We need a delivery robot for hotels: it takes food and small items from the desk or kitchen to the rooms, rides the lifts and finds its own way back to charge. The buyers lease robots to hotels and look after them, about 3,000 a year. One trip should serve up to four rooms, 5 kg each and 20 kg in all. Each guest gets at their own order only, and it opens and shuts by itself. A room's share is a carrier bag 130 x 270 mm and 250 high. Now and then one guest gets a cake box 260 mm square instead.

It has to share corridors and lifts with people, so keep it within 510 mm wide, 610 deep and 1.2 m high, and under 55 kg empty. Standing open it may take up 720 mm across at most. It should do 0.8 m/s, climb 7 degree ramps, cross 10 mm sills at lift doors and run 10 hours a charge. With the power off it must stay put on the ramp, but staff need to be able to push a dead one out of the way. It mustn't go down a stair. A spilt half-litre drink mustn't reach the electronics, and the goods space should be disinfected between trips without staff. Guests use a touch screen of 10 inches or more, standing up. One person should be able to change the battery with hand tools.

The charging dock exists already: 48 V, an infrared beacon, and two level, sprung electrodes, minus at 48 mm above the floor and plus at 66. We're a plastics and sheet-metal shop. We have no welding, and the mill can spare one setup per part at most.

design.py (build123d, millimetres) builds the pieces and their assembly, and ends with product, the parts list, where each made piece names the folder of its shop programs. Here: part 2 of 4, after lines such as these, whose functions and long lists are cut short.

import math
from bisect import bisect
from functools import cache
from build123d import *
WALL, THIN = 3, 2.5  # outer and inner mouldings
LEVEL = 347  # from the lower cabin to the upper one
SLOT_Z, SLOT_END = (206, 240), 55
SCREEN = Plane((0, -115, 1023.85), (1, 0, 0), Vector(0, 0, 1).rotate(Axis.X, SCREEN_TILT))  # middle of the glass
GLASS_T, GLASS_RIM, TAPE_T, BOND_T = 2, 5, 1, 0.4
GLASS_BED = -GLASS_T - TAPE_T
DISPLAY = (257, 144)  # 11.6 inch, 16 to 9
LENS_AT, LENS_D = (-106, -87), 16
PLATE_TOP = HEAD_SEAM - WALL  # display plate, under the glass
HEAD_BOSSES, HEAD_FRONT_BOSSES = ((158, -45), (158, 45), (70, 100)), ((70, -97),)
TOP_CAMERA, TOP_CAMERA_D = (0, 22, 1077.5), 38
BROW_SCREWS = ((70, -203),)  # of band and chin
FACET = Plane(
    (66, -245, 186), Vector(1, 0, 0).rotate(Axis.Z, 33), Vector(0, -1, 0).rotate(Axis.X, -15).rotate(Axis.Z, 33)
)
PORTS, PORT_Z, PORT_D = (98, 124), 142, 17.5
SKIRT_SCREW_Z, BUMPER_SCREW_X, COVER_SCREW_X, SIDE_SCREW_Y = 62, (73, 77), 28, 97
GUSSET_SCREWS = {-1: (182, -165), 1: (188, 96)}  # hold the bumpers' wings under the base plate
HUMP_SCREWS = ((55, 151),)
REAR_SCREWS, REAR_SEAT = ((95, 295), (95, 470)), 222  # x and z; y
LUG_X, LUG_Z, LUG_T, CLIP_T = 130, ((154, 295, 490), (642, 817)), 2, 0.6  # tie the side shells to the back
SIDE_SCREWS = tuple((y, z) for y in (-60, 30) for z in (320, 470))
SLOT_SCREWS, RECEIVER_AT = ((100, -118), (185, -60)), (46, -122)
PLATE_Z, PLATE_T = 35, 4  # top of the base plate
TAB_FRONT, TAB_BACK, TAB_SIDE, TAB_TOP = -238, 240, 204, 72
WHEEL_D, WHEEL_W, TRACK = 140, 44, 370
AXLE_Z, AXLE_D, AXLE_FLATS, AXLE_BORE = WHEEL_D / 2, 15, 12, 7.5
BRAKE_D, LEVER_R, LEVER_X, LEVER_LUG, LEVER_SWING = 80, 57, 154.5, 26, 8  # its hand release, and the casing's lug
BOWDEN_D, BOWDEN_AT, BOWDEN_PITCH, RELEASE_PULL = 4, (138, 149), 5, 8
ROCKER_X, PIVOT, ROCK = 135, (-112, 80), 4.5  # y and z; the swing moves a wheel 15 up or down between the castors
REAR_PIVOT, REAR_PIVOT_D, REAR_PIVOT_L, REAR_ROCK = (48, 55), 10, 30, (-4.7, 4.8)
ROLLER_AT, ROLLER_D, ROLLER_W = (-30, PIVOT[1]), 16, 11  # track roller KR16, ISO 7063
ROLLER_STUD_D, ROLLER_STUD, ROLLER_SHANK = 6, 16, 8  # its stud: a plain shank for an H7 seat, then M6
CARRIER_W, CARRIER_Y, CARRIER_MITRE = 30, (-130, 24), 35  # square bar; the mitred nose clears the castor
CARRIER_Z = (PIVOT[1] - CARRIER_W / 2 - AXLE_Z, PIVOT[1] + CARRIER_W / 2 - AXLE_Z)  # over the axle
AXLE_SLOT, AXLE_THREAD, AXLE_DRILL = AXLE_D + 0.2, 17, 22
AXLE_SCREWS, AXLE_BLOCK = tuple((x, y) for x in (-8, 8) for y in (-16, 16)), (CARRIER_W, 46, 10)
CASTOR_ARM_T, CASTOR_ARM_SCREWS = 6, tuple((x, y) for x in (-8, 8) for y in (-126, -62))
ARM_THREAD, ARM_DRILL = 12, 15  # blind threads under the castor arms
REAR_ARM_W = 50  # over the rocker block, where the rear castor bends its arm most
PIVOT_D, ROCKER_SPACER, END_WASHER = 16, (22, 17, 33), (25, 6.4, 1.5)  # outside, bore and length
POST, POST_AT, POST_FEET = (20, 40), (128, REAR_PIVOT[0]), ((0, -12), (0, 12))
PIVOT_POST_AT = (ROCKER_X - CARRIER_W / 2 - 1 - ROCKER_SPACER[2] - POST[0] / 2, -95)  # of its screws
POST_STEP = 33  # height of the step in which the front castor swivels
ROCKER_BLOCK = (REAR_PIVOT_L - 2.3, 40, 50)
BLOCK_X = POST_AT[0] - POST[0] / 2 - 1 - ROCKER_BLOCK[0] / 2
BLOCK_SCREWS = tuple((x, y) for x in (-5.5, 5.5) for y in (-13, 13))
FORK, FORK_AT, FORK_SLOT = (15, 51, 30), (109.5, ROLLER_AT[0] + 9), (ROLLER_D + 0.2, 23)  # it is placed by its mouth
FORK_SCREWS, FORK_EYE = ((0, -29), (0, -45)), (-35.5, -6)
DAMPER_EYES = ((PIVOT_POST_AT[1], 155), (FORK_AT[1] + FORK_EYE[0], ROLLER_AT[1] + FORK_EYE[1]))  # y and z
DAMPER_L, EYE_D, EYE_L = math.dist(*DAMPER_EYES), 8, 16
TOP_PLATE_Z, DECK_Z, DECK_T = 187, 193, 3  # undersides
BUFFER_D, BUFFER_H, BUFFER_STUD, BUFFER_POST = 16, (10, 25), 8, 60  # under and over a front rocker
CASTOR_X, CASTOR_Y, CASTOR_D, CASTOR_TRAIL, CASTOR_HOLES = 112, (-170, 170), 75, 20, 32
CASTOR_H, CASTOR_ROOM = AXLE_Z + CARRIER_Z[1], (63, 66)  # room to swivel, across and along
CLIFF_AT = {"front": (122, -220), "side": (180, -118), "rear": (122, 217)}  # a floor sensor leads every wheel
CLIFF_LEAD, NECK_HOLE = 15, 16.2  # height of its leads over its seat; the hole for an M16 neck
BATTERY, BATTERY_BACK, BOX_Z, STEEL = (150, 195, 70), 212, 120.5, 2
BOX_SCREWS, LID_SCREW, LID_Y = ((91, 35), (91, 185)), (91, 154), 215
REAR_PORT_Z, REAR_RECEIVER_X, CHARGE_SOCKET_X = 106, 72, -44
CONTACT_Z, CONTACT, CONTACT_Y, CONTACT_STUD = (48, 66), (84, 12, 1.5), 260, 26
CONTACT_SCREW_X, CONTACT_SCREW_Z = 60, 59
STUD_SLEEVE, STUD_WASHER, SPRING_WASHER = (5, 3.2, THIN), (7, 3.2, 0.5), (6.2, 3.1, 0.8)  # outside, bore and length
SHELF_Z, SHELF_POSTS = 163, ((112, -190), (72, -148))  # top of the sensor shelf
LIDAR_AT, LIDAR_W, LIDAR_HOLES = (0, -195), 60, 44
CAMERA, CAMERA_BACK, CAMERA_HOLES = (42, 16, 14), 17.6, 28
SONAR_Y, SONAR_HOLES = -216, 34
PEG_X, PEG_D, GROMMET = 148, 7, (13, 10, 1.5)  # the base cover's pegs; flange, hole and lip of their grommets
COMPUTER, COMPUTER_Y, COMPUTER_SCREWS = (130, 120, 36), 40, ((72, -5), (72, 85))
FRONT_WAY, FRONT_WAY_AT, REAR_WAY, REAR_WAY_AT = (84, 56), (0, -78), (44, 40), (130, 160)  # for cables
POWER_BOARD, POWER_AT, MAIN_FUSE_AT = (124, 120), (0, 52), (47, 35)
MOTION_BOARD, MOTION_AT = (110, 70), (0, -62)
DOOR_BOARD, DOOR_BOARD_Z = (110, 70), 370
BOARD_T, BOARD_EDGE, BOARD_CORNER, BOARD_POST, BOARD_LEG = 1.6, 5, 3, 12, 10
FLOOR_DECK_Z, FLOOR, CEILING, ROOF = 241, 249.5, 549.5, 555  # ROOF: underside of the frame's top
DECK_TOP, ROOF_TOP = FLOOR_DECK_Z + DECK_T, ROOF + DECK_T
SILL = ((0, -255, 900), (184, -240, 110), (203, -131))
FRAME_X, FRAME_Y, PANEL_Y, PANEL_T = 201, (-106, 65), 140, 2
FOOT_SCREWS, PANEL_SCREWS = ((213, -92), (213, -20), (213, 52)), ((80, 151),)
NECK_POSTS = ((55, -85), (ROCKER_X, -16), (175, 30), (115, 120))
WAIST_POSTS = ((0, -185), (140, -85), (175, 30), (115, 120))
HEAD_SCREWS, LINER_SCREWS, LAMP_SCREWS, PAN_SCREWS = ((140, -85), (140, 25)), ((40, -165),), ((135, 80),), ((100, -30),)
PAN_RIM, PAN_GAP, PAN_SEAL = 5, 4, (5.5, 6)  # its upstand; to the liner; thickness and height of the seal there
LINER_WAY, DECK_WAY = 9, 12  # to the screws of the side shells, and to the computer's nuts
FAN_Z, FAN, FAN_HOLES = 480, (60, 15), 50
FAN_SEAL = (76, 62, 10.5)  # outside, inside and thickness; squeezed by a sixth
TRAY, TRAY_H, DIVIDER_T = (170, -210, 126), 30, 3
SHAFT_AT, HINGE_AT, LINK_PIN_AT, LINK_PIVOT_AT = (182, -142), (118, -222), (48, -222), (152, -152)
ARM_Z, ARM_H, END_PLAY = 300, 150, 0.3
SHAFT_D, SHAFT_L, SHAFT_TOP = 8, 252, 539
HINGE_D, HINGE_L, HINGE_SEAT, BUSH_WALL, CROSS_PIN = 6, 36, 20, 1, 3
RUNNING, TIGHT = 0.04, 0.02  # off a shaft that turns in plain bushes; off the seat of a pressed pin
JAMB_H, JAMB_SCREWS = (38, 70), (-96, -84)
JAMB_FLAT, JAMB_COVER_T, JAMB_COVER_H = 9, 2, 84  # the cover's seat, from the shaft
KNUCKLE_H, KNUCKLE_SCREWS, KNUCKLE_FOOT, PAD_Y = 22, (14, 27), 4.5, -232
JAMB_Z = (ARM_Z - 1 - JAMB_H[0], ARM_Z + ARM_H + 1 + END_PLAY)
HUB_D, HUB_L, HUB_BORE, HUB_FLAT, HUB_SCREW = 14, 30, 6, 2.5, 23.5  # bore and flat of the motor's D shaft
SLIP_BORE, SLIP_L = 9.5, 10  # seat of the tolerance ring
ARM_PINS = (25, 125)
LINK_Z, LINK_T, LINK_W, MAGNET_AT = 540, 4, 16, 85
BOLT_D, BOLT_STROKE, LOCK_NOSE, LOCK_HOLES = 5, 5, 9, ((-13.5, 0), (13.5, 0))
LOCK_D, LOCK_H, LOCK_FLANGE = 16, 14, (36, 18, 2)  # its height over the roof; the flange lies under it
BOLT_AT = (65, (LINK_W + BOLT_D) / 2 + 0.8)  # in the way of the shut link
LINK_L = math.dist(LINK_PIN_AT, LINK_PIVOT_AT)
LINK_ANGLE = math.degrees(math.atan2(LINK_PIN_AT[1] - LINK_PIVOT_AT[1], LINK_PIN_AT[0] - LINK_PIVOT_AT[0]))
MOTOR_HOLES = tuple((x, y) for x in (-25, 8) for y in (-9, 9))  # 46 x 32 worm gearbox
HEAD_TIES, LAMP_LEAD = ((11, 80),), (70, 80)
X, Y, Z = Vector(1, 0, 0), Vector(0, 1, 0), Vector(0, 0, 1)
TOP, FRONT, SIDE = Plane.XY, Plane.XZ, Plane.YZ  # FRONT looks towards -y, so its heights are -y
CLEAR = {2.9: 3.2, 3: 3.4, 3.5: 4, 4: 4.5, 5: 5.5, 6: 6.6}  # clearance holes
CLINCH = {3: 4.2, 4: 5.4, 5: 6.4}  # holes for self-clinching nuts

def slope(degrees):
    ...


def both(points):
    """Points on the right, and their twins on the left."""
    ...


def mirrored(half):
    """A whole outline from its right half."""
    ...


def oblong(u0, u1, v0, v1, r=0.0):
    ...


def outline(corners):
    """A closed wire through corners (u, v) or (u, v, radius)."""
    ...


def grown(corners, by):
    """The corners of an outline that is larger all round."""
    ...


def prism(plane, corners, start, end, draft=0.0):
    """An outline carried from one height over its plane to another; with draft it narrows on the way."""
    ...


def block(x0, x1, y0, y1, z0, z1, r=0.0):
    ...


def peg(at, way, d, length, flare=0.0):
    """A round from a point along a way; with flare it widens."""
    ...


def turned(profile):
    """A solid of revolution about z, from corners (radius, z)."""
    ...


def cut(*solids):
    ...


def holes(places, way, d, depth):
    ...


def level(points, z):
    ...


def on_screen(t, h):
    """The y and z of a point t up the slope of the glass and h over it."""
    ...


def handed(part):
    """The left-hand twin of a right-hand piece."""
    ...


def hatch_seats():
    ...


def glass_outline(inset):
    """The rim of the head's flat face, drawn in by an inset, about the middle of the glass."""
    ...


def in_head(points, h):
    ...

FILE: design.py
def make_tray():
    half, front, back = TRAY
    plan = mirrored([(half, front, 90), (half, back, 55)])
    outer, inner = prism(TOP, plan, TRAY_H, 0, 3), prism(TOP, grown(plan, -THIN), TRAY_H + 1, THIN, 3)
    with BuildPart() as tray:
        add(outer.fillet(5, outer.faces().sort_by(Axis.Z)[0].edges()))
        cut(inner.fillet(THIN, inner.faces().sort_by(Axis.Z)[0].edges()))
        # the divider's groove
        add([prism(TOP, oblong(x - 0.8, x + 0.8, front + 15, back - 15), 1, THIN + 7, 1) for x in (-2.6, 2.6)])
    return tray.part


def make_divider():
    top, (_, front, back) = CEILING - FLOOR - THIN - PAN_RIM - 1, TRAY
    side_view = [
        (front + 9, 0, 3), (back - 9, 0, 3), (back - 9, top - 20, 5), (60, top - 20, 3), (60, top, 3),
        (-230, top, 8), (-240, top - 60, 100), (-240, TRAY_H + 2, 8), (front + 9, TRAY_H + 2, 3),
    ]
    with BuildPart() as divider:
        add(prism(SIDE, side_view, -DIVIDER_T / 2, DIVIDER_T / 2))
    return divider.part


def make_contact_block():
    """Carries the two charging strips through the rear bumper"""
    face = oblong(-48, 48, 38, 76, 4.5)
    with BuildPart() as carrier:
        add(prism(FRONT, face, -TAB_BACK, -CONTACT_Y, 1))
        add(prism(FRONT, oblong(-68, 68, 48, 70, 5), -TAB_BACK, -TAB_BACK - WALL))
        cut(prism(FRONT, grown(face, -THIN), 1 - TAB_BACK, THIN - CONTACT_Y, 1))
        holes([(x, 230, z) for z in CONTACT_Z for x in (CONTACT_STUD, -CONTACT_STUD)], Y, STUD_SLEEVE[0] + 0.2, 40)
        holes(both([(CONTACT_SCREW_X, 230, CONTACT_SCREW_Z)]), Y, CLEAR[4], 20)
    return carrier.part


# ---------------------------------------------------------------- sheet metal
def bent(plane, path, t, start, end):
    """A strip of sheet along a middle line, with bends of one thickness inside radius."""
    points, sides = [Vector(*p) for p in path], []
    ways = [(b - a).normalized() for a, b in zip(points, points[1:])]
    for side in (1, -1):
        corners = []
        for at, a, b in zip(points, [ways[0], *ways], [*ways, ways[-1]]):
            point, turn = at + (a + b).cross(Z) * side * t / 2 / (1 + a.dot(b)), a.cross(b).Z * side
            corners.append((point.X, point.Y, 0 if abs(turn) < 1e-6 else 2 * t if turn > 0 else t))
        sides += corners[::side]
    return prism(plane, sides, start, end)


def square(pitch, at=(0, 0)):
    return [(at[0] + i * pitch / 2, at[1] + j * pitch / 2) for i in (-1, 1) for j in (-1, 1)]


def board_holes(size, at=(0, 0)):
    return [
        (at[0] + i * (size[0] / 2 - BOARD_EDGE), at[1] + j * (size[1] / 2 - BOARD_EDGE))
        for i in (-1, 1)
        for j in (-1, 1)
    ]


def castor_places():
    """Right front, right rear, left front and left rear."""
    return [Pos(i * CASTOR_X, y) for i in (1, -1) for y in CASTOR_Y]


def buffer_at(upper):
    """The foot of the right-hand buffer whose rim meets the axle block, or the carrier's top, at full swing."""
    foot = TOP_PLATE_Z - BUFFER_POST if upper else PLATE_Z
    tip = foot - BUFFER_H[1] if upper else foot + BUFFER_H[0]
    face, swing = CASTOR_H if upper else AXLE_Z - AXLE_FLATS / 2 - AXLE_BLOCK[2], math.radians(ROCK)
    reach = abs(tip - PIVOT[1] - (face - PIVOT[1]) / math.cos(swing)) / math.tan(swing)
    return ROCKER_X, round(PIVOT[0] + reach - BUFFER_D / 2, 1), foot


def moved(place, points):
    return [(place * Pos(*p)).position for p in points]


def motor_place(side):
    return Pos(side * SHAFT_AT[0], SHAFT_AT[1], ROOF_TOP) * Rot(Z=-90) * Rot(X=180)


def by_link(side, at):
    """A place on a cabin's roof, so far along the shut guide link and so far across it towards open."""
    turn = Rot(Z=LINK_ANGLE if side > 0 else 180 - LINK_ANGLE)
    return Pos(side * LINK_PIVOT_AT[0], LINK_PIVOT_AT[1], ROOF_TOP) * turn * Pos(at[0], side * at[1])


def lock_flange():
    length, width, _ = LOCK_FLANGE
    return oblong(-length / 2, length / 2, -width / 2, width / 2, 8)


def cable_way(size, by, z0, z1):
    return prism(TOP, grown(oblong(-size[0] / 2, size[0] / 2, -size[1] / 2, size[1] / 2, 12), by), z0, z1)


def plate_threads():
    """The M4 holes of the base plate, for the bumpers' wings."""
    return level(both(GUSSET_SCREWS.values()), PLATE_Z)


def post_feet():
    """The screws that hold the four posts to the base plate."""
    return both([PIVOT_POST_AT, *((POST_AT[0] + x, POST_AT[1] + y) for x, y in POST_FEET)])


def castor_bay(way, tab, edge, horn):
    """The right-hand cut-out in which the front or the rear castor swivels, from the tab's end to the plate's side."""
    inner, outer, near = CASTOR_X - CASTOR_ROOM[0], CASTOR_X + CASTOR_ROOM[0], CASTOR_Y[1] - CASTOR_ROOM[1]
    corners = [
        (tab, edge, 0), (tab, edge - 2, 0), (inner, 208, 40), (inner, near, 60), (outer, near, 60),
        (outer, horn, 4), (186, horn, 4), (TAB_SIDE - 2 * PLATE_T, horn - 26, 40),
    ]
    return [(x, way * y, r) for x, y, r in corners]


def make_base_plate():
    t, middle, under = PLATE_T, PLATE_Z - PLATE_T / 2, PLATE_Z - PLATE_T
    front, back, side = TAB_FRONT + 2 * t, TAB_BACK - 2 * t, TAB_SIDE - 2 * t
    wheel_bay = [
        (side, -78, 2), (157, -78, 6), (157, -36, 3), (147, -36, 4),
        (147, 36, 4), (157, 36, 3), (157, 74, 6), (side, 74, 2),
    ]
    front_tab, rear_tab = (x + 7 for x in BUMPER_SCREW_X)
    plan = mirrored([*castor_bay(-1, front_tab, -front, 186), *wheel_bay, *castor_bay(1, rear_tab, back, 170)[::-1]])
    with BuildPart() as plate:
        add(prism(TOP, plan, under, PLATE_Z))
        for hand in (1, -1):
            add(
                bent(
                    SIDE,
                    [(front + 2, middle), (TAB_FRONT + t / 2, middle), (TAB_FRONT + t / 2, TAB_TOP)],
                    t,
                    hand * 16,
                    hand * front_tab,
                )
            )
            add(
                bent(
                    SIDE,
                    [(back - 2, middle), (TAB_BACK - t / 2, middle), (TAB_BACK - t / 2, TAB_TOP)],
                    t,
                    hand * 50,
                    hand * rear_tab,
                )
            )
            for y in (SIDE_SCREW_Y, -SIDE_SCREW_Y):
                add(
                    bent(
                        FRONT,
                        [
                            (hand * (side - 2), middle),
                            (hand * (TAB_SIDE - t / 2), middle),
                            (hand * (TAB_SIDE - t / 2), TAB_TOP),
                        ],
                        t,
                        y - 13,
                        y + 13,
                    )
                )
        holes(plate_threads(), -Z, 4, t)
        holes(both([buffer_at(False)]), -Z, 5, t)
        holes(level(post_feet(), 0), Z, CLEAR[6], 40)
        holes(level(both([CLIFF_AT["side"]]), 0), Z, NECK_HOLE, 40)
        holes(level([*board_holes(POWER_BOARD, POWER_AT), *board_holes(MOTION_BOARD, MOTION_AT)], 0), Z, CLEAR[3], 40)
        for way, places in plate_tab_holes():
            holes(places, way, 4, t + 1)
    return plate.part


def plate_tab_holes():
    """The M4 holes in the base plate's tabs, and the way into them."""
    return [
        (Y, both([(x, TAB_FRONT, SKIRT_SCREW_Z) for x in (COVER_SCREW_X, BUMPER_SCREW_X[0])])),
        (-Y, both([(BUMPER_SCREW_X[1], TAB_BACK, SKIRT_SCREW_Z), (CONTACT_SCREW_X, TAB_BACK, CONTACT_SCREW_Z)])),
        *(
            (X * -side, [(side * TAB_SIDE, y, SKIRT_SCREW_Z) for y in (SIDE_SCREW_Y, -SIDE_SCREW_Y)])
            for side in (1, -1)
        ),
    ]


def castor_holes(rear):
    return level(square(CASTOR_HOLES, (CASTOR_X, CASTOR_Y[rear])), 0)


def castor_arm(rear, root, screws):
    """A plate from a rocker to its castor, with a nose that holds a cliff sensor beyond the wheels."""
    (x, y), way, swivel = CLIFF_AT["rear" if rear else "front"], 1 if rear else -1, CASTOR_Y[rear]
    head = [
        (CASTOR_X - 23, swivel - way * 23, 10), (CASTOR_X - 23, swivel + way * 23, 6), (x - 13, swivel + way * 30, 10),
        (x - 13, y + way * 13, 12), (x + 13, y + way * 13, 12),
    ]
    with BuildPart() as arm:
        add(prism(TOP, [*head, *root], 0, CASTOR_ARM_T))
        holes(level(screws, 0), Z, CLEAR[5], CASTOR_ARM_T)
        holes(castor_holes(rear), Z, 4, CASTOR_ARM_T)
        holes([(x, y, 0)], Z, NECK_HOLE, CASTOR_ARM_T)
    return arm.part


def make_castor_arm():
    inner, outer = ROCKER_X - CARRIER_W / 2, ROCKER_X + CARRIER_W / 2
    root = [(CASTOR_X + 23, -190, 40), (outer, -145, 40), (outer, -52, 3), (inner, -52, 3), (inner, -100, 20)]
    return castor_arm(False, root, [(ROCKER_X + x, y) for x, y in CASTOR_ARM_SCREWS])


def rear_arm_screws():
    """Those of the rocker block, then those of the fork."""
    return [
        *((BLOCK_X + x, REAR_PIVOT[0] + y) for x, y in BLOCK_SCREWS),
        *((FORK_AT[0] + x, FORK_AT[1] + y) for x, y in FORK_SCREWS),
    ]


def make_rear_castor_arm():
    inner, outer, nose = FORK_AT[0] - FORK[0] / 2, FORK_AT[0] + FORK[0] / 2 - 0.5, FORK_AT[1] - FORK[1] - 2
    root = [
        (CASTOR_X + 23, 110, 30), (outer, 76, 10), (outer, nose, 3), (inner, nose, 3), (inner, -45, 30),
        *((outer - REAR_ARM_W, REAR_PIVOT[0] + way * ROCKER_BLOCK[1] / 2, 30) for way in (-1, 1)),
    ]
    return castor_arm(True, root, rear_arm_screws())


def make_top_plate():
    """Leads the cabins' weight from three standoffs into the two posts of one side."""
    t = DECK_Z - TOP_PLATE_Z
    plan = [
        (46, -106, 5), (96, -106, 10), (187, 22, 10), (187, 38, 10), (148, 82, 8),
        (122, 82, 6), (116, -10, 40), (68, -66, 20), (46, -74, 5),
    ]
    with BuildPart() as plate:
        add(prism(TOP, plan, 0, t))
        holes(level([POST_AT, PIVOT_POST_AT], 0), Z, CLEAR[6], t)
        holes(level([*NECK_POSTS[:3], buffer_at(True)[:2]], 0), Z, CLEAR[5], t)
    return plate.part


def make_base_deck():
    backing = [(213.5, -160, 10), (218.5, -135, 10), (212, -110, 60)]  # the base cover's wings lean on it when pushed
    plan = mirrored([(36, -158, 5), (36, -205, 5), (170, -205, 50), *backing, (212, 110, 60), (170, 200, 40)])
    with BuildPart() as deck:
        add(prism(TOP, plan, DECK_Z, DECK_Z + DECK_T))
        for size, at in ((FRONT_WAY, FRONT_WAY_AT), (REAR_WAY, REAR_WAY_AT)):
            cut(*(Pos(x, y, DECK_Z) * cable_way(size, 0, 0, DECK_T) for x, y in both([at])))
        for points, d in (
            ([POST_AT, PIVOT_POST_AT], CLEAR[6]),
            ([RECEIVER_AT], 14),
            ([*NECK_POSTS, *SHELF_POSTS, buffer_at(True)[:2]], CLEAR[5]),
            (BOX_SCREWS, CLEAR[4]),
            (COMPUTER_SCREWS, 3),
            (SLOT_SCREWS, CLEAR[2.9]),
        ):
            holes(level(both(points), DECK_Z), Z, d, DECK_T)
    return deck.part


def make_battery_box():
    t, side, floor, ear = STEEL, BATTERY[0] / 2 + 3, BOX_Z - STEEL / 2, LID_Y - STEEL / 2
    stop = BATTERY_BACK - BATTERY[1] - t / 2
    with BuildPart() as box:
        add(
            bent(
                FRONT,
                mirrored([(99, DECK_Z - t / 2), (side, DECK_Z - t / 2), (side, floor)]),
                t,
                -stop - 1.5 * t,
                1.5 * t - ear,
            )
        )
        add(bent(SIDE, [(stop + 10, floor), (stop, floor), (stop, floor + 30)], t, -45, 45))
        for hand in (1, -1):
            add(
                bent(
                    TOP, [(hand * side, ear - 10), (hand * side, ear), (hand * 99, ear)],
                    t, LID_SCREW[1] - 12, LID_SCREW[1] + 12,
                )
            )
        # With the battery out, the blade fuses are reached through the front window
        cut(block(-56, 56, 30, 104, 100, 125, 12), block(-50, 50, 126, 190, 100, 125, 12))
        holes(level(both(BOX_SCREWS), DECK_Z), -Z, CLINCH[4], t)
        holes(both([(LID_SCREW[0], LID_Y, LID_SCREW[1])]), -Y, CLINCH[4], t)
    return box.part


def rear_sonar_screws():
    return both([(SONAR_HOLES / 2, LID_Y, REAR_PORT_Z)])


def rear_necks(y):
    """The right and the left docking receiver, and the charging socket."""
    return [(x, y, REAR_PORT_Z) for x in (REAR_RECEIVER_X, -REAR_RECEIVER_X, CHARGE_SOCKET_X)]


def make_battery_lid():
    with BuildPart() as lid:
        add(prism(FRONT, oblong(-100, 100, 88, 190, 6), -LID_Y, -LID_Y - STEEL))
        cut(prism(FRONT, oblong(16, 56, 138, 166, 5), -200, -230))
        holes(hatch_seats(), -Y, CLINCH[4], STEEL)
        holes(both([(LID_SCREW[0], LID_Y, LID_SCREW[1])]), Y, CLEAR[4], STEEL)
        holes(rear_necks(LID_Y), Y, NECK_HOLE, STEEL)
        holes(rear_sonar_screws(), Y, CLEAR[3], STEEL)
        holes([(0, LID_Y, REAR_PORT_Z)], Y, 14, STEEL)
    return lid.part


def camera_screws():
    return [FACET.from_local_coords((x, 0, -CAMERA_BACK - STEEL)) for x in (CAMERA_HOLES / 2, -CAMERA_HOLES / 2)]


def sonar_screws():
    return [(sum(PORTS) / 2 + x, SONAR_Y + STEEL, PORT_Z) for x in (SONAR_HOLES / 2, -SONAR_HOLES / 2)]


def make_sensor_shelf():
    t, middle, half = STEEL, SHELF_Z - STEEL / 2, 19
    seat = FACET.offset(-CAMERA_BACK - t / 2)
    root = seat.origin + seat.y_dir * (middle - seat.origin.Z) / seat.y_dir.Z
    across = Plane(root, Z.cross(FACET.x_dir), FACET.x_dir)  # x runs back from the seat's root, y up
    setback = 1.5 * t * slope(105 / 2)
    inner, outer = (tuple(across.from_local_coords((setback, 0, w)))[:2] for w in (-half - 1, half + 1))
    edge = SONAR_Y + 2 * t
    with BuildPart() as shelf:
        add(
            prism(
                TOP,
                [
                    (0, inner[1]), inner, outer, (outer[0], edge), (PEG_X + 14, edge, 2),
                    (PEG_X + 14, -195, 10), (85, -136, 10), (0, -136),
                ],
                SHELF_Z - t,
                SHELF_Z,
            )
        )
        add(bent(across, [(10, 0), (0, 0), (26 * slope(15), 26)], t, -half, half))
        add(
            bent(
                SIDE,
                [(edge + 5, middle), (SONAR_Y + t / 2, middle), (SONAR_Y + t / 2, PORT_Z - 10)],
                t,
                sum(PORTS) / 2 - 22,
                PEG_X + 10,
            )
        )
        holes(camera_screws(), FACET.z_dir, CLEAR[3], t)
        cut(prism(seat, oblong(-8, 8, -5, 5, 2), -t, t))
        holes(sonar_screws(), -Y, CLEAR[3], t)
        holes([(sum(PORTS) / 2, SONAR_Y, PORT_Z)], Y, 14, t)
        holes([(PEG_X, SONAR_Y, PORT_Z)], Y, GROMMET[1], t)
        holes(level(SHELF_POSTS, SHELF_Z), -Z, CLEAR[5], t)
        holes(level(square(LIDAR_HOLES, LIDAR_AT)[2:], SHELF_Z), -Z, CLEAR[3], t)
        mirror(about=Plane.YZ)
    return shelf.part


def make_floor_deck():
    plan = mirrored([*SILL, (SILL[-1][0], -116, 3), (221, -108, 3), (221, 68, 20), (196, 125, 40), (135, 162, 20)])
    with BuildPart() as deck:
        add(prism(TOP, plan, FLOOR_DECK_Z, DECK_TOP))
        for points, d in (
            (sorted({*NECK_POSTS, *WAIST_POSTS}), CLEAR[5]),
            ([*FOOT_SCREWS, *PANEL_SCREWS, *PAN_SCREWS], CLINCH[4]),
            (COMPUTER_SCREWS, DECK_WAY),
            ([BOWDEN_AT], GROMMET[1]),
        ):
            holes(level(both(points), FLOOR_DECK_Z), Z, d, DECK_T)
    return deck.part


def jamb_screws():
    return [(y, z + h / 2) for z, h in zip(JAMB_Z, JAMB_H) for y in JAMB_SCREWS]


def make_cabin_frame():
    t, (front, back) = DECK_T, FRAME_Y
    leg, edge = FRAME_X - t / 2, FRAME_X - 2 * t
    top = mirrored(
        [
            (120, -215, 50), (178, -178, 10), (178, -160, 2), (edge, -160, 5), (edge, 45, 30),
            (150, 135, 40), (108, 160, 10), (28, 160, 3), (28, 136, 6),
        ]
    )
    with BuildPart() as frame:
        add(
            bent(
                FRONT,
                mirrored([(220, DECK_TOP + t / 2), (leg, DECK_TOP + t / 2), (leg, ROOF + t / 2)]),
                t,
                -back,
                -front,
            )
        )
        cut(prism(SIDE, [(20, 570), (20, 532, 10), (back + 1, 476), (back + 1, 570)], -230, 230))
        cut(prism(SIDE, oblong(-70, 35, 340, 450, 20), -230, 230))
        add(prism(TOP, top, ROOF, ROOF_TOP))
        cut(block(-85, 85, -125, 50, ROOF, ROOF_TOP, 25))
        for x, y in both([SHAFT_AT]):  # a gear motor slides out to the side
            cut(block(x, math.copysign(FRAME_X, x), y - 3.3, y + 3.3, ROOF, ROOF_TOP))
        for points, d in (
            (sorted({*WAIST_POSTS, *HEAD_SCREWS}), CLEAR[5]),
            ([*HUMP_SCREWS, *PANEL_SCREWS, *LINER_SCREWS, *LAMP_SCREWS], CLINCH[4]),
            (BROW_SCREWS, CLEAR[3.5]),
            ([SHAFT_AT], 10.4),
            ([LINK_PIVOT_AT], 4.2),
            ([tuple(by_link(1, BOLT_AT).position)[:2]], LOCK_D + 0.3),
            ([tuple(p)[:2] for p in moved(by_link(1, BOLT_AT), LOCK_HOLES)], CLINCH[3]),
            ([LAMP_LEAD], 14),
            ([tuple(p)[:2] for p in moved(motor_place(1), MOTOR_HOLES)], CLEAR[3]),
        ):
            holes(level(both(points), ROOF), Z, d, t)
        holes(level(both(FOOT_SCREWS), DECK_TOP), Z, CLEAR[4], t)
        holes([(-210, y, z) for y, z in SIDE_SCREWS], X, CLEAR[3.5], 420)
        holes([(-210, y, z) for y, z in jamb_screws()], X, CLINCH[4], 420)
    return frame.part


def make_back_panel():
    t, web = PANEL_T, PANEL_Y + PANEL_T / 2
    with BuildPart() as panel:
        add(
            bent(
                SIDE,
                [(158, DECK_TOP + t / 2), (web, DECK_TOP + t / 2), (web, ROOF - t / 2), (158, ROOF - t / 2)],
                t,
                -108,
                108,
            )
        )
        cut(prism(FRONT, oblong(-64, 64, ROOF - 14, ROOF + 9, 6), -130, -170))  # cable way
        holes(level(both(PANEL_SCREWS), DECK_TOP), Z, CLEAR[4], ROOF - DECK_TOP)
        for points, d in (
            (both(REAR_SCREWS), CLEAR[4]),
            (board_holes(DOOR_BOARD, (0, DOOR_BOARD_Z)), CLINCH[3]),
            (square(FAN_HOLES, (0, FAN_Z)), CLINCH[4]),
            ([(0, FAN_Z)], FAN[0] - 6),
        ):
            holes([(x, PANEL_Y, z) for x, z in points], Y, d, t)
    return panel.part


BRACKET_X, BRACKET_SCREWS = 123, ((108, -55), (108, 55))
TABLET_SCREWS, SPEAKER_AT, SPEAKER_HOLES = ((66, -20), (66, 30)), (42, -68), 62


@cache
def make_right_head_bracket():
    t, foot = STEEL, ROOF_TOP + LEVEL
    along = Plane(SCREEN.origin, X, -SCREEN.y_dir)
    web = [
        (-98, foot + 2 * t), (40, foot + 2 * t), (40, foot + 30, 10), on_screen(70, PLATE_TOP - 3 * t),
        on_screen(-70, PLATE_TOP - 3 * t), (*on_screen(-70, PLATE_TOP - 25), 8), (-98, foot + 20, 8),
    ]
    with BuildPart() as bracket:
        add(prism(SIDE, web, BRACKET_X - t / 2, BRACKET_X + t / 2))
        add(bent(FRONT, [(150, foot + t / 2), (BRACKET_X, foot + t / 2), (BRACKET_X, foot + 8)], t, -40, 98))
        add(
            bent(
                along,
                [(98, PLATE_TOP - 1.5 * t), (BRACKET_X, PLATE_TOP - 1.5 * t), (BRACKET_X, PLATE_TOP - 10)],
                t,
                -69,
                69,
            )
        )
        holes([(110, -30, foot + 52)], X, 50, 30)
        holes(level(HEAD_SCREWS, foot), Z, CLINCH[5], t)
        holes(in_head(BRACKET_SCREWS, PLATE_TOP - t), -SCREEN.z_dir, CLEAR[4], t)
    return bracket.part


def make_left_head_bracket():
    return handed(make_right_head_bracket())


def speaker_screws():
    return both([(SPEAKER_AT[0] + x, SPEAKER_AT[1]) for x in (SPEAKER_HOLES / 2, -SPEAKER_HOLES / 2)])


def make_display_plate():
    with BuildPart() as plate:
        add(
            prism(
                TOP,
                mirrored(
                    [(85, -106, 8), (95, -72, 8), (168, -60, 8), (168, 58, 8), (85, 110, 8), (45, 110, 6), (35, 85, 6)]
                ),
                0,
                STEEL,
            )
        )
        cut(block(-22, 22, 56, 72, 0, STEEL, 5))  # for the display's cable
        for points, d in (
            ([*HEAD_BOSSES, *HEAD_FRONT_BOSSES], CLEAR[3.5]),
            (BRACKET_SCREWS, CLINCH[4]),
            (TABLET_SCREWS, CLINCH[3]),
        ):
            holes(level(both(points), 0), Z, d, STEEL)
        holes(level(speaker_screws(), 0), Z, CLINCH[3], STEEL)
    return plate.part

def make_contact_strip():
    with BuildPart() as strip:
        with BuildSketch():
            RectangleRounded(*CONTACT[:2], 4)
            with GridLocations(2 * CONTACT_STUD, 0, 2, 1):
                Circle(1.5, mode=Mode.SUBTRACT)
        extrude(amount=CONTACT[2])
    return strip.part


def make_guide_link():
    with BuildPart() as link:
        with BuildSketch():
            SlotCenterPoint((LINK_L / 2, 0), (0, 0), LINK_W)
        extrude(amount=LINK_T)
        holes([(0, 0, 0)], Z, HINGE_D + 2 * BUSH_WALL, LINK_T)
        holes([(MAGNET_AT, 0, 0)], Z, 6.2, LINK_T)
        holes([(LINK_L, 0, 0)], Z, HINGE_D - TIGHT, LINK_T)
    return link.part


# ---------------------------------------------------------------- extruded, milled and turned pieces
LEAD_IN = 0.5


def bore(at, d, length, way=Z):
    """A hole with a lead-in at each end."""
    r, c = d / 2, LEAD_IN
    profile = [(0, 0), (r + c, 0), (r, c), (r, length - c), (r + c, length), (0, length)]
    cut(Plane(Vector(at), z_dir=way) * turned(profile))


ARM_L = math.dist(SHAFT_AT, HINGE_AT)
ARM_ANGLE = math.degrees(math.atan2(HINGE_AT[1] - SHAFT_AT[1], HINGE_AT[0] - SHAFT_AT[0]))


def arm_section():
    with BuildSketch() as profile:
        Rectangle(ARM_L, 4.5, align=(Align.MIN, Align.CENTER))
        Circle(SHAFT_D)
        with Locations((ARM_L, 0)):
            Circle(7)
        fillet([v for v in profile.vertices() if abs(v.Y) > 1], 5)
    return profile.face()


def make_door_arm():
    r, deep = (HINGE_D - TIGHT) / 2, HINGE_SEAT + 2
    seat = turned([(0, 0), (r + LEAD_IN, 0), (r, LEAD_IN), (r, deep), (0, deep)])
    with BuildPart() as arm:
        extrude(arm_section(), ARM_H, dir=Z)
        bore((0, 0), SHAFT_D, ARM_H)
        cut(Pos(ARM_L, 0) * seat, Pos(ARM_L, 0, ARM_H) * Rot(X=180) * seat)
        holes([(0, -10, z) for z in ARM_PINS], Y, CROSS_PIN, 20)
    return arm.part


def jamb_section():
    x, end = FRAME_X - SHAFT_AT[0], JAMB_SCREWS[1] + 8 - SHAFT_AT[1]
    with BuildSketch() as profile:
        add(Face(outline([(2, -3), (x + 5, 5.5, 6), (x + 5, end, 1), (x, end, 1), (x, 9.2, 1.5), (0, 2)])))
        Circle(JAMB_FLAT)
        fillet([v for v in profile.vertices() if abs(math.hypot(v.X, v.Y) - JAMB_FLAT) < 0.01 and v.X > 0], 2)
        add(Face(outline(oblong(-JAMB_FLAT, 0, -6, 6, 1))))
    return profile.face()


def jamb_knuckle(height):
    with BuildPart() as knuckle:
        extrude(jamb_section(), height, dir=Z)
        bore((0, 0), SHAFT_D + 2 * BUSH_WALL, height)
        holes([(10, y - SHAFT_AT[1], height / 2) for y in JAMB_SCREWS], X, CLEAR[4], 20)
    return knuckle.part


def make_short_jamb_knuckle():
    return jamb_knuckle(JAMB_H[0])


def make_long_jamb_knuckle():
    with BuildPart() as knuckle:
        add(jamb_knuckle(JAMB_H[1]))
        holes([(0, 0, JAMB_H[1] / 2)], -X, 3, JAMB_FLAT)
    return knuckle.part


def make_jamb_cover():
    """Hides a door's upper jamb and drive hub from the cabin, and flares forward under the link."""
    side_view = [(-11, 0, 2), (13, 0, 2), (13, JAMB_COVER_H, 2), (-28, JAMB_COVER_H, 2), (-11, 40, 40)]
    with BuildPart() as cover:
        add(prism(TOP, side_view, 0, JAMB_COVER_T))
        holes([(0, JAMB_H[1] / 2, 0)], Z, CLEAR[3], JAMB_COVER_T)
    return cover.part


def knuckle_section():
    sole, toe = PAD_Y - HINGE_AT[1], -KNUCKLE_SCREWS[1] - 7
    with BuildSketch() as profile:
        add(
            Face(
                outline(
                    [
                        (toe, sole, 1), (3, sole, 1), (3, 0), (-3, 0),
                        (-3, sole + KNUCKLE_FOOT), (toe, sole + KNUCKLE_FOOT, 1),
                    ]
                )
            )
        )
        Circle(7.5)
        fillet([v for v in profile.vertices() if abs(math.hypot(v.X, v.Y) - 7.5) < 0.01 and v.Y < -1], 1)
    return profile.face()


def make_door_knuckle():
    with BuildPart() as knuckle:
        extrude(knuckle_section(), KNUCKLE_H, dir=Z)
        bore((0, 0), HINGE_D + 2 * BUSH_WALL, KNUCKLE_H)
        holes([(-x, 0, KNUCKLE_H / 2) for x in KNUCKLE_SCREWS], -Y, CLEAR[3.5], 15)
    return knuckle.part


def bar(d, length):
    r, c = d / 2, LEAD_IN
    return turned([(0, 0), (r - c, 0), (r, c), (r, length - c), (r - c, length), (0, length)])


def shaft_pins():
    """The heights of the cross pins on a door shaft."""
    return [ARM_Z + z - SHAFT_TOP + SHAFT_L for z in ARM_PINS]


def make_door_shaft():
    with BuildPart() as shaft:
        add(bar(SHAFT_D - RUNNING, SHAFT_L))
        holes([(0, -10, z) for z in shaft_pins()], Y, CROSS_PIN, 20)
    return shaft.part


def motor_shaft_section():
    with BuildSketch() as profile:
        Circle(HUB_BORE / 2)
        split(bisect_by=SIDE.offset(HUB_FLAT), keep=Keep.BOTTOM)
    return profile.face()


def make_drive_hub():
    """Its D bore takes the motor's torque, a set screw the play; it drives by a ring that slips"""
    r, middle = SLIP_BORE / 2, HUB_L / 2
    with BuildPart() as hub:
        add(bar(HUB_D, HUB_L))
        extrude(motor_shaft_section(), HUB_L, dir=Z, mode=Mode.SUBTRACT)
        cut(turned([(0, 0), (r + LEAD_IN, 0), (r, LEAD_IN), (r, middle), (0, middle)]))
        cut(peg((0, 0, HUB_L), -Z, HUB_BORE + 2 * LEAD_IN, 2, -45))
        holes([(0, 0, HUB_SCREW)], X, 4, 10)
    return hub.part


END_THREAD, END_DRILL = 14, 20  # blind threads
POST_L, PIVOT_L = TOP_PLATE_Z - PLATE_Z, 2 * (ROCKER_X + 1 + END_PLAY) + CARRIER_W


def blind_threads(places, way, d=6, depth=END_THREAD, drill=END_DRILL):
    holes(places, way, d, depth)
    holes(places, way, {5: 4.2, 6: 5}[d], drill)


def tapped_ends(length, feet=((0, 0),)):
    blind_threads(level(feet, 0), Z)
    blind_threads([(0, 0, length)], -Z)


def make_pivot_shaft():
    with BuildPart() as shaft:
        add(bar(PIVOT_D - RUNNING, PIVOT_L))
        tapped_ends(PIVOT_L)
    return shaft.part


def make_chassis_post():
    with BuildPart() as post:
        with BuildSketch():
            RectangleRounded(*POST, 1)
        extrude(amount=POST_L)
        tapped_ends(POST_L, POST_FEET)
        holes([(-POST[0] / 2, 0, REAR_PIVOT[1] - PLATE_Z)], X, 8, POST[0])
    return post.part


def make_pivot_post():
    half, shaft = POST[0] / 2, (PIVOT[0] - PIVOT_POST_AT[1], PIVOT[1] - PLATE_Z)
    with BuildPart() as post:
        add(block(-half, half, half - POST[1], half, 0, POST_L, 1))
        cut(block(-half, half, half - POST[1], -half, 0, POST_STEP))
        tapped_ends(POST_L)
        bore((-half, *shaft), PIVOT_D, POST[0], X)
        holes([(0, *shaft)], -Y, 4, POST[0])
        holes([(-half, 0, DAMPER_EYES[0][1] - PLATE_Z)], X, 6, POST[0])
    return post.part


def make_rocker_spacer():
    return tube(*ROCKER_SPACER)


def make_wheel_carrier():
    half, (front, back), (under, top) = CARRIER_W / 2, CARRIER_Y, CARRIER_Z
    lean, roller = half * slope(CARRIER_MITRE), (ROLLER_AT[0], ROLLER_AT[1] - AXLE_Z)
    with BuildPart() as carrier:
        add(prism(SIDE, [(front + lean, under), (back, under), (back, top), (front - lean, top)], -half, half))
        cut(block(-half, half, -AXLE_SLOT / 2, AXLE_SLOT / 2, under, AXLE_FLATS / 2))
        bore((-half, PIVOT[0], PIVOT[1] - AXLE_Z), PIVOT_D + 2 * BUSH_WALL, CARRIER_W, X)
        blind_threads(level(AXLE_SCREWS, under), Z, 5, AXLE_THREAD, AXLE_DRILL)
        blind_threads(level(CASTOR_ARM_SCREWS, top), -Z, 5, ARM_THREAD, ARM_DRILL)
        holes([(-half, *roller)], X, ROLLER_STUD_D, CARRIER_W)  # a seat for either hand, and the thread between them
    return carrier.part


def make_axle_block():
    with BuildPart() as clamp:
        Box(*AXLE_BLOCK, align=(Align.CENTER, Align.CENTER, Align.MAX))
        holes(level(AXLE_SCREWS, 0), -Z, CLEAR[5], AXLE_BLOCK[2])
    return clamp.part


def make_rocker_block():
    with BuildPart() as hub:
        Box(*ROCKER_BLOCK, align=(Align.CENTER, Align.CENTER, Align.MAX))
        bore((-ROCKER_BLOCK[0] / 2, 0, REAR_PIVOT[1] - CASTOR_H), REAR_PIVOT_D + 2 * BUSH_WALL, ROCKER_BLOCK[0], X)
        blind_threads(level(BLOCK_SCREWS, 0), -Z, 5, ARM_THREAD, ARM_DRILL)
    return hub.part


def make_rocker_fork():
    (w, length, h), (slot, depth) = FORK, FORK_SLOT
    with BuildPart() as fork:
        Box(w, length, h, align=(Align.CENTER, Align.MAX, Align.CENTER))
        cut(block(-w, w, -depth, 0, -slot / 2, slot / 2))
        blind_threads(level(FORK_SCREWS, h / 2), -Z, 5, ARM_THREAD, ARM_DRILL)
        holes([(-w / 2, *FORK_EYE)], X, 6, w)
    return fork.part


def tube(outside, inside, length):
    with BuildPart() as sleeve:
        with BuildSketch():
            Circle(outside / 2)
            Circle(inside / 2, mode=Mode.SUBTRACT)
        extrude(amount=length)
    return sleeve.part


def bare_board(size):
    with BuildPart() as board:
        with BuildSketch():
            RectangleRounded(*size, BOARD_CORNER)
            with Locations(*board_holes(size)):
                Circle(1.6, mode=Mode.SUBTRACT)
        extrude(amount=BOARD_T)
    return board.part


def make_power_board():
    with BuildPart() as board:
        add(bare_board(POWER_BOARD))
        holes(level([MAIN_FUSE_AT], 0), Z, 2.4, BOARD_T)  # for the fuse holder's peg
    return board.part


def make_motion_board():
    return bare_board(MOTION_BOARD)


def make_door_board():
    return bare_board(DOOR_BOARD)


# ---------------------------------------------------------------- bought units, their insides
HUB_BEARING, AXLE_SHOULDER = (15, 32, 9), ROCKER_X + (CARRIER_W - TRACK) / 2  # 6002; the wheel's axis is z, outward
AXLE_END, LEVER_Z = AXLE_SHOULDER - CARRIER_W - 2, LEVER_X - TRACK / 2


def make_hub_stator():
    with BuildPart() as stator:
        with BuildSketch():
            Circle(34)
            with PolarLocations(41, 18):
                Rectangle(17, 9)
        extrude(amount=10, both=True)
        add(peg((0, 0, AXLE_END), Z, AXLE_D, 20 - AXLE_END))
        cut(*(block(-9, 9, y - 2, y + 2, AXLE_END, AXLE_SHOULDER) for y in (AXLE_FLATS / 2 + 2, -AXLE_FLATS / 2 - 2)))
        holes([(0, 0, AXLE_END)], Z, AXLE_BORE, 50)
    return stator.part


def make_hub_brake():
    """Fast on the axle; its springs clamp a disc on the rotor's spigot, and its coil or its lever frees it."""
    face = 2.5 - WHEEL_W / 2
    with BuildPart() as brake:
        add(
            turned(
                [
                    (AXLE_D / 2, AXLE_SHOULDER), (BRAKE_D / 2, AXLE_SHOULDER, 2), (BRAKE_D / 2, face),
                    (27, face), (23, face - 3), (12.2, face - 3), (12.2, face - 9), (AXLE_D / 2, face - 9),
                ]
            )
        )
        for side in (1, -1):  # a lug for each hand
            lug = [(LEVER_LUG - 8, 30), (LEVER_LUG, 25), (LEVER_LUG, LEVER_R + 5, 1), (LEVER_LUG - 5, LEVER_R + 5, 1)]
            add(prism(TOP, [(side * x, *rest) for x, *rest in lug], AXLE_SHOULDER, 2 * LEVER_Z - AXLE_SHOULDER))
        holes([(-LEVER_LUG, LEVER_R, LEVER_Z)], X, BOWDEN_D + 0.2, 2 * LEVER_LUG)
        cut(block(-11, 11, 28, BRAKE_D / 2, LEVER_Z - 1.6, LEVER_Z + 1.6))
    return brake.part


def make_hub_brake_lever():
    """Turned either way, it lifts the armature by a ball ramp; the brake's springs bring it back."""
    with BuildPart() as lever:
        add(block(-4, 4, 29, LEVER_R + 5, LEVER_Z - 1.5, LEVER_Z + 1.5, 3))
    return lever.part


def make_hub_rotor():
    half, seat = WHEEL_W / 2, HUB_BEARING[1] / 2
    with BuildPart() as rotor:
        add(
            turned(
                [
                    (8, -half - 6), (12, -half - 6), (12, -half), (22, -half, 2), (26, 3 - half, 2), (58, 3 - half, 1),
                    (58, half - 3, 1), (26, half - 3, 2), (22, half, 2), (0, half), (0, 20.5), (8, 20.5),
                ]
            )
        )
        cut(
            turned(
                [
                    (0, -20.5), (13, -20.5), (13, -20), (seat, -20), (seat, -11), (21, -11), (21, -16), (50.5, -16),
                    (50.5, 16), (21, 16), (21, 11), (seat, 11), (seat, 20), (13, 20), (13, 20.5), (0, 20.5),
                ]
            )
        )
        with Locations((0, 0, 3 - half), (0, 0, half - 3)), PolarLocations(54, 6):
            Cylinder(2.5, 3)
    return rotor.part


def make_hub_tyre():
    r, half = WHEEL_D / 2, WHEEL_W / 2
    tread = [p for z in (-10, 0, 10) for p in ((r, z - 1), (r - 2, z - 1), (r - 2, z + 1), (r, z + 1))]
    with BuildPart() as tyre:
        add(turned([(58, -half), (r, -half, 7), *tread, (r, half, 7), (58, half)]))
    return tyre.part


def make_hub_bearing():
    return tube(HUB_BEARING[1], HUB_BEARING[0] + 0.04, HUB_BEARING[2])


def make_castor_mount():
    with BuildPart() as mount:
        add(block(-21, 21, -21, 21, -2, 0, 4))
        add([peg((0, 0, 0), -Z, 30, 8), peg((0, 0, 0), -Z, 12, 15)])
        holes(level(square(CASTOR_HOLES), 0), -Z, CLEAR[4], 2)
    return mount.part


def make_castor_fork():
    axle = (0, CASTOR_TRAIL, CASTOR_D / 2 - CASTOR_H)
    with BuildPart() as fork:
        add(prism(SIDE, [(-12, -15), (13, -15), (42, -46, 14), (24, -76, 14), (-12, -44, 20)], -3, 3))
        add(peg((0, 0, -8.2), -Z, 28, 8))
        holes([(0, 0, 0)], -Z, 12.2, 15.2)
        holes([Vector(axle) - X * 10], X, 8.2, 20)
    return fork.part


def make_castor_wheels():
    r = CASTOR_D / 2
    half = [(4, 3.3), (r, 3.3, 8), (r, 24, 10), (25, 24), (24, 22.5), (8, 22.5), (7, 24), (0, 24)]
    with BuildPart() as wheels:
        add(turned([*half, *((p[0], -p[1], *p[2:]) for p in half[::-1])]))
    return wheels.part


def make_track_roller():
    with BuildPart() as roller:
        add([Pos(Z=0.6) * bar(ROLLER_D, ROLLER_W), peg((0, 0, 0), Z, 11, ROLLER_W + 1.2)])
        add(peg((0, 0, 0), -Z, ROLLER_STUD_D, ROLLER_STUD))
        cut(hexagon(4, ROLLER_W - 2, ROLLER_W + 2))
    return roller.part


def damper_eye():
    """About the y axis; the damper lies along z."""
    return Rot(X=90) * Pos(Z=(END_PLAY - EYE_L) / 2) * tube(14, EYE_D + 0.1, EYE_L - END_PLAY)


def make_damper():
    with BuildPart() as damper:
        add([damper_eye(), peg((0, 0, 5), Z, 6, 5), Pos(Z=9) * bar(12, 50)])
        holes([(0, 0, 15)], Z, 4.1, 44)
    return damper.part


def make_damper_rod():
    with BuildPart() as rod:
        add([damper_eye(), peg((0, 0, -5), -Z, 4, 52)])
    return rod.part


def make_buffer(height):
    with BuildPart() as buffer:
        add([peg((0, 0, 0), Z, BUFFER_D, height), peg((0, 0, 0), -Z, 5, BUFFER_STUD)])
    return buffer.part


def make_grommet(panel):
    flange, hole, lip = GROMMET
    with BuildPart() as grommet:
        add(Pos(Z=-panel - lip) * bar(flange, panel + 2 * lip))
        cut(Pos(Z=-panel) * tube(flange + 1, hole, panel))
        bore((0, 0, -panel - lip), PEG_D - 0.5, panel + 2 * lip)
    return grommet.part


MOTOR_END = 76  # from the gear motor's shaft to its socket


def make_gear_motor():
    with BuildPart() as motor:
        add(block(-31.5, 14.5, -16, 16, -25, 0, 3))
        add([peg((0, 0, 0), Z, 10, 0.8), peg((-31.5, 0, -12.5), -X, 24.4, 31)])
        add(peg((-MOTOR_END, 0, -12.5), X, 23, 13.5))  # the encoder's cap
        socket((-MOTOR_END, 0, -12.5), -X, *SOCKETS["JST PH 6"])
        holes([(0, 0, 1)], -Z, 6.1, 24)
        holes(level(MOTOR_HOLES, 0), -Z, 3, 6)
    return motor.part


def make_gear_motor_shaft():
    with BuildPart() as shaft:
        add(Pos(Z=-22.9) * bar(HUB_BORE - RUNNING, 36.9))
        cut(block(HUB_FLAT - RUNNING / 2, 4, -4, 4, 3, 15))
    return shaft.part


def make_flanged_bush(d, length, flange):
    r = d / 2
    with BuildPart() as bush:
        add(
            turned(
                [
                    (r + 0.02, 1), (flange / 2, 1), (flange / 2, 0), (r + BUSH_WALL + TIGHT, 0),
                    (r + BUSH_WALL + TIGHT, 1.6 - length), (r + 0.6, 1 - length), (r + 0.02, 1 - length),
                ]
            )
        )
    return bush.part


def make_tolerance_ring():
    return tube(SLIP_BORE + 2 * TIGHT, SHAFT_D - RUNNING - 2 * TIGHT, SLIP_L)


def make_door_lock():
    """Its coil throws the bolt and its spring draws it, so without power the leaves open and shut by hand.

    It comes down into the cabin with its plug. The steel nose guides the bolt to just over the link.
    """
    nose, seat = ROOF_TOP - LINK_Z - LINK_T - 1.5, -DECK_T
    with BuildPart() as lock:
        add([peg((0, 0, seat), Z, LOCK_D, LOCK_H - seat), peg((0, 0, 0), -Z, LOCK_NOSE, nose)])
        add(prism(TOP, lock_flange(), seat - LOCK_FLANGE[2], seat))
        cut(peg((0, 0, -nose), Z, BOLT_D + 0.2, nose), peg((0, 0, -1), Z, BOLT_D + 2.2, 4 + BOLT_STROKE))
        holes(level(LOCK_HOLES, seat), -Z, CLEAR[3], LOCK_FLANGE[2])
        socket((0, 0, LOCK_H), Z, *SOCKETS["JST PH 2"])
    return lock.part


def make_door_lock_bolt():
    reach = ROOF_TOP - LINK_Z - 0.5
    with BuildPart() as bolt:
        add([Pos(Z=-reach) * bar(BOLT_D, reach + 1), peg((0, 0, -1), Z, BOLT_D + 2, 4)])
    return bolt.part


def make_blanking_plug(hole, wall):
    r, head, barb = hole / 2 + 0.15, hole / 2 + 1.5, -wall - 0.2
    half = [(r - 0.4, barb - 0.7), (r + 0.3, barb), (r, barb), (r, 0), (head, 0), (head - 0.6, 1)]
    with BuildPart() as stopper:
        add(turned([(0, barb - 0.7), *half, (0, 1)]))
    return stopper.part


def make_clip_nut():
    """Its front leaf's face is z = 0, and it opens towards +x."""
    front, back = -CLIP_T / 2, -LUG_T - 1.5 * CLIP_T
    with BuildPart() as clip:
        add(bent(FRONT, [(6, front), (-9.2, front), (-9.2, back), (6, back)], CLIP_T, -6, 6))
        add(peg((0, 0, back), -Z, 5.6, 3.7))
        cut(peg((0, 0, 0), -Z, 5, 1), peg((0, 0, 0), -Z, 4, 9))
    return clip.part


def make_fan_seal():
    with BuildPart() as seal:
        with BuildSketch():
            RectangleRounded(FAN_SEAL[0], FAN_SEAL[0], 6)
            RectangleRounded(FAN_SEAL[1], FAN_SEAL[1], 3, mode=Mode.SUBTRACT)
        extrude(amount=FAN_SEAL[2])
    return seal.part


def make_edge_strip(size):
    with BuildPart() as strip:
        add([cable_way(size, 0, -DECK_T - 0.5, 0), cable_way(size, 3, 0, 1)])
        cut(cable_way(size, -1, -5, 5))
    return strip.part


def make_reed_switch():
    with BuildPart() as switch:
        add(block(-9, 9, -3.5, 3.5, 0, 5, 1))
    return switch.part


def socket(at, way, size, depth):
    """The mouth of a socket in a bought unit."""
    plane = Plane(at, Y if abs(way.X) > 0.5 else X, way)
    cut(prism(plane, oblong(-size[0] / 2, size[0] / 2, -size[1] / 2, size[1] / 2), 0, -depth))


SOCKETS = {
    "RJ45": ((11.9, 6.9), 13),
    "USB-A": ((13, 5.5), 12),
    "XT60": ((16, 8.6), 8),
    "JST XH 4": ((12.7, 6), 5),
    "JST XH 6": ((17.7, 6), 5),
    "JST PH 2": ((6.2, 4.8), 4.5),
    "JST PH 3": ((8.2, 4.8), 4.5),
    "JST PH 4": ((10.2, 4.8), 4.5),
    "JST PH 6": ((14.2, 4.8), 4.5),
    "USB-C": ((9, 3.4), 6.5),
}
BATTERY_PORT = (36, BATTERY_BACK, 152)
COMPUTER_PORTS = {
    "lidar": ("RJ45", 0, -1),
    "right camera": ("USB-A", 26, -1),
    "left camera": ("USB-A", -26, -1),
    "supply": ("JST XH 4", -40, 1),
    "head": ("RJ45", 45, 1),
}
TABLET = (120, 76, 14)
TABLET_PORTS = {
    "supply": ("JST XH 6", -14, 1), "network": ("RJ45", 14, 1), "halo": ("JST PH 3", 48, 1), "ceiling camera": (
        "JST PH 4", 34, 1
    ), "display": ("USB-C", -34, 1),
    "right speaker": ("JST PH 2", 14, -1), "left speaker": ("JST PH 2", -14, -1), "face camera": ("JST PH 4", -48, -1),
}


def make_battery():
    w, length, h = BATTERY
    with BuildPart() as pack:
        add(block(-w / 2, w / 2, BATTERY_BACK - length, BATTERY_BACK, BOX_Z, BOX_Z + h))
        fillet(pack.edges(), 4)
        socket(BATTERY_PORT, Y, *SOCKETS["XT60"])
        add([peg(Vector(BATTERY_PORT) + (x, -1, 0), -Y, 4.2, 8) for x in (-3.6, 3.6)])
    return pack.part


def make_battery_pad():
    with BuildPart() as pad:
        add(block(-38, 38, -25, 25, 0, 4, 3))  # squeezed to 3
    return pad.part


def computer_port(name):
    kind, x, way = COMPUTER_PORTS[name]
    return kind, Vector(x, COMPUTER_Y + way * COMPUTER[1] / 2, DECK_Z + DECK_T + 17), Y * way


def make_navigation_computer():
    (w, d, h), z = COMPUTER, DECK_Z + DECK_T
    y0, y1 = COMPUTER_Y - d / 2, COMPUTER_Y + d / 2
    with BuildPart() as computer:
        add([block(-w / 2, w / 2, y0, y1, z, z + h, 4), block(-w / 2 - 14, w / 2 + 14, y0 + 5, y1 - 5, z, z + 1.5, 4)])
        cut(*(block(x - 3, x + 3, y0, y1, z + h - 7, z + h) for x in range(-54, 55, 9)))
        holes(level(both(COMPUTER_SCREWS), z), Z, CLEAR[3], 2)
        for kind, at, way in map(computer_port, COMPUTER_PORTS):
            socket(at, way, *SOCKETS[kind])
    return computer.part


def tablet_port(name):
    kind, x, way = TABLET_PORTS[name]
    return kind, Vector(x, 5 + way * TABLET[1] / 2, -11), Y * way


def make_interface_computer():
    w, d, _ = TABLET
    with BuildPart() as computer:
        add([block(-w / 2, w / 2, 5 - d / 2, 5 + d / 2, -21, 0, 3), block(-w / 2 - 11, w / 2 + 11, -26, 36, -2, 0, 3)])
        holes(level(both(TABLET_SCREWS), 0), -Z, CLEAR[3], 2)
        for kind, at, way in map(tablet_port, TABLET_PORTS):
            socket(at, way, *SOCKETS[kind])
    return computer.part


def make_cover_glass():
    with BuildPart() as glass:
        extrude(Face(glass_outline(GLASS_RIM)), GLASS_T, dir=-Z)
    return glass.part


def display_face():
    w, h = DISPLAY
    return grown(oblong(-w / 2, w / 2, -h / 2, h / 2, 1), -0.5)


def make_bonding_film():
    """Laminates the touch sensor to the cover glass, with no air between them"""
    with BuildPart() as film:
        add(prism(TOP, display_face(), -GLASS_T - BOND_T, -GLASS_T))
    return film.part


def make_touch_display():
    with BuildPart() as display:
        add(prism(TOP, display_face(), GLASS_BED, -GLASS_T - BOND_T))
        add([block(-134, 134, -75, 79, -9, GLASS_BED, 2), block(-95, 95, -45, 76, -14, -9, 3)])
    return display.part


def make_face_camera():
    r, rim = LENS_D / 2, -GLASS_T - 0.1
    lens = [(r, GLASS_BED), (r, rim, 0.4), (r - 1.6, rim), (r - 3, rim - 0.5), (0, rim - 0.2)]
    with BuildPart() as camera:
        add(turned([(0, -12), (4.5, -12), (4.5, GLASS_BED), *lens]))
    return camera.part


def make_ceiling_camera():
    r = TOP_CAMERA_D / 2
    with BuildPart() as camera:
        add(turned([(0, -12), (8, -12), (8, 0), (r, 0), (r + 1, 2.2), (r - 1, 3.5), (13, 3.5), (11, 2), (0, 2.6)]))
    return camera.part


def make_speaker():
    with BuildPart() as speaker:
        add([block(-26, 26, -12, 12, -6, 0, 4), block(-36, 36, -5, 5, -2, 0, 4)])
        cut(block(-20, 20, -9, 9, -6, -5, 8))
        holes(both([(SPEAKER_HOLES / 2, 0, 0)]), -Z, CLEAR[3], 2)
    return speaker.part


def make_aerial():
    with BuildPart() as aerial:
        add(block(-18, 18, -5, 5, -1, 0, 1))
    return aerial.part


def make_lidar():
    half, top = LIDAR_W / 2, SLOT_Z[0] + 6 - SHELF_Z
    with BuildPart() as lidar:
        add(block(-half, half, -half, half, 0, top, 3))
        chamfer(lidar.edges().group_by(Axis.Z)[-1], 1)
        holes(level(square(LIDAR_HOLES), 0), Z, 3, 8)
    return lidar.part


def make_lidar_window():
    with BuildPart() as window:
        add(turned([(0, 0), (23, 0), (23, 3), (21.5, 3), (24, 22), (25, 22), (25, 26, 1.5), (0, 26)]))
    return window.part


def make_depth_camera():
    w, h, d = CAMERA
    with BuildPart() as camera:
        add(block(-w / 2, w / 2, -h / 2, h / 2, 0, d, 4))
        add(
            [
                Pos(x - 1.5, -0.6, d) * turned([(0, 0), (3.6, 0), (3.3, 1.6), (2.4, 1.6), (2, 0.8), (0, 1.2)])
                for x in (-10, 0, 10)
            ]
        )
        holes(both([(CAMERA_HOLES / 2, 0, 0)]), Z, 3, 8)
        socket((0, 0, 0), -Z, *SOCKETS["USB-C"])
    return camera.part


def make_ultrasonic_unit():
    with BuildPart() as unit:
        add(block(-24, 24, -11, 11, 0, 14, 3))
        for at in both([((PORTS[1] - PORTS[0]) / 2, 0, 14)]):
            add(Pos(at) * turned([(0, 0), (8, 0), (8, 17), (6.8, 17), (6.8, 15.5), (0, 15.5)]))
        holes(both([(SONAR_HOLES / 2, 0, 0)]), Z, 3, 8)
        socket((0, 0, 0), -Z, *SOCKETS["JST PH 4"])
    return unit.part


def make_dock_receiver():
    with BuildPart() as receiver:
        add([block(-12, 12, -7, 7, 0, 14, 2), prism(FRONT, oblong(-15, 15, 12, 26, 6), -7, 7)])
        add(peg((0, -7, 19), -Y, 9, 1.5))
        holes([(0, -8.5, 19)], Y, 5, 1)
        socket((0, 0, 0), -Z, *SOCKETS["JST PH 3"])
    return receiver.part


def make_light_module():
    with BuildPart() as module:
        add([block(-10, 10, -4, 4, 0, 2, 1), *(block(x - 2, x + 2, -4, -1, 2, 3.5) for x in (-6, 0, 6))])
    return module.part


def make_uv_lamp():
    reach = LAMP_SCREWS[0][0]
    with BuildPart() as lamp:
        add([block(-reach - 8, reach + 8, -10, 10, -4, 0, 4), block(10 - reach, reach - 10, -12, 12, -14, 0, 4)])
        cut(*(block(x - 8, x + 8, -7, 7, -14, -11, 2) for x in range(-110, 111, 20)))  # the guard's windows
        holes(both([(reach, 0, 0)]), -Z, CLEAR[4], 4)
        socket((-LAMP_LEAD[0], 0, 0), Z, *SOCKETS["JST PH 2"])
    return lamp.part


def make_cabin_fan():
    size, depth = FAN
    with BuildPart() as fan:
        add(block(-size / 2, size / 2, -size / 2, size / 2, 0, depth, 4))
        holes([(0, 0, 0)], Z, size - 3, depth)
        add(
            [
                peg((0, 0, 1), Z, 25, depth - 1),
                *(Rot(Z=a) * block(-29, 29, -1.5, 1.5, depth - 2, depth) for a in (0, 90)),
            ]
        )
        add([Rot(Z=k * 360 / 7) * Pos(Z=6.5) * Rot(X=35) * block(10, 26.5, -7, 7, -0.5, 0.5) for k in range(7)])
        holes(level(square(FAN_HOLES), 0), Z, CLEAR[4], depth)
    return fan.part


def panel_unit(head, depth):
    """A button or socket with an M16 x 1 neck; its collar seats on z = 0."""
    with BuildPart() as unit:
        add(turned([(0, -depth), (7.3, -depth), (7.3, -12), (8, -12), (8, 0), (10, 0), *head]))
    return unit.part


def make_stop_button():
    return panel_unit([(10, 5), (6, 5), (6, 13), (15, 13), (15, 25, 6), (0, 27)], 34)


def make_key_switch():
    with BuildPart() as switch:
        add(panel_unit([(9, 2), (6.5, 2), (6.5, 1.2), (0, 1.2)], 28))
        cut(block(-0.8, 0.8, -3.5, 3.5, -12, 2))
    return switch.part


def make_release_guide():
    with BuildPart() as guide:
        add(panel_unit([(9, 2), (0, 2)], 28))
        holes([(0, 0, 2)], -Z, 10.1, 24)
        holes(both([(BOWDEN_PITCH / 2, 0, 0)]), -Z, BOWDEN_D + 0.2, 28)
    return guide.part


def make_release_knob():
    with BuildPart() as knob:
        add(turned([(0, -22), (5, -22), (5, 16), (12, 19, 1), (12, 26, 3), (0, 27)]))
    return knob.part


def make_charge_socket():
    return panel_unit([(10, 2), (8, 2), (8, 38), (6.5, 38), (6.5, 26), (0, 26)], 16)
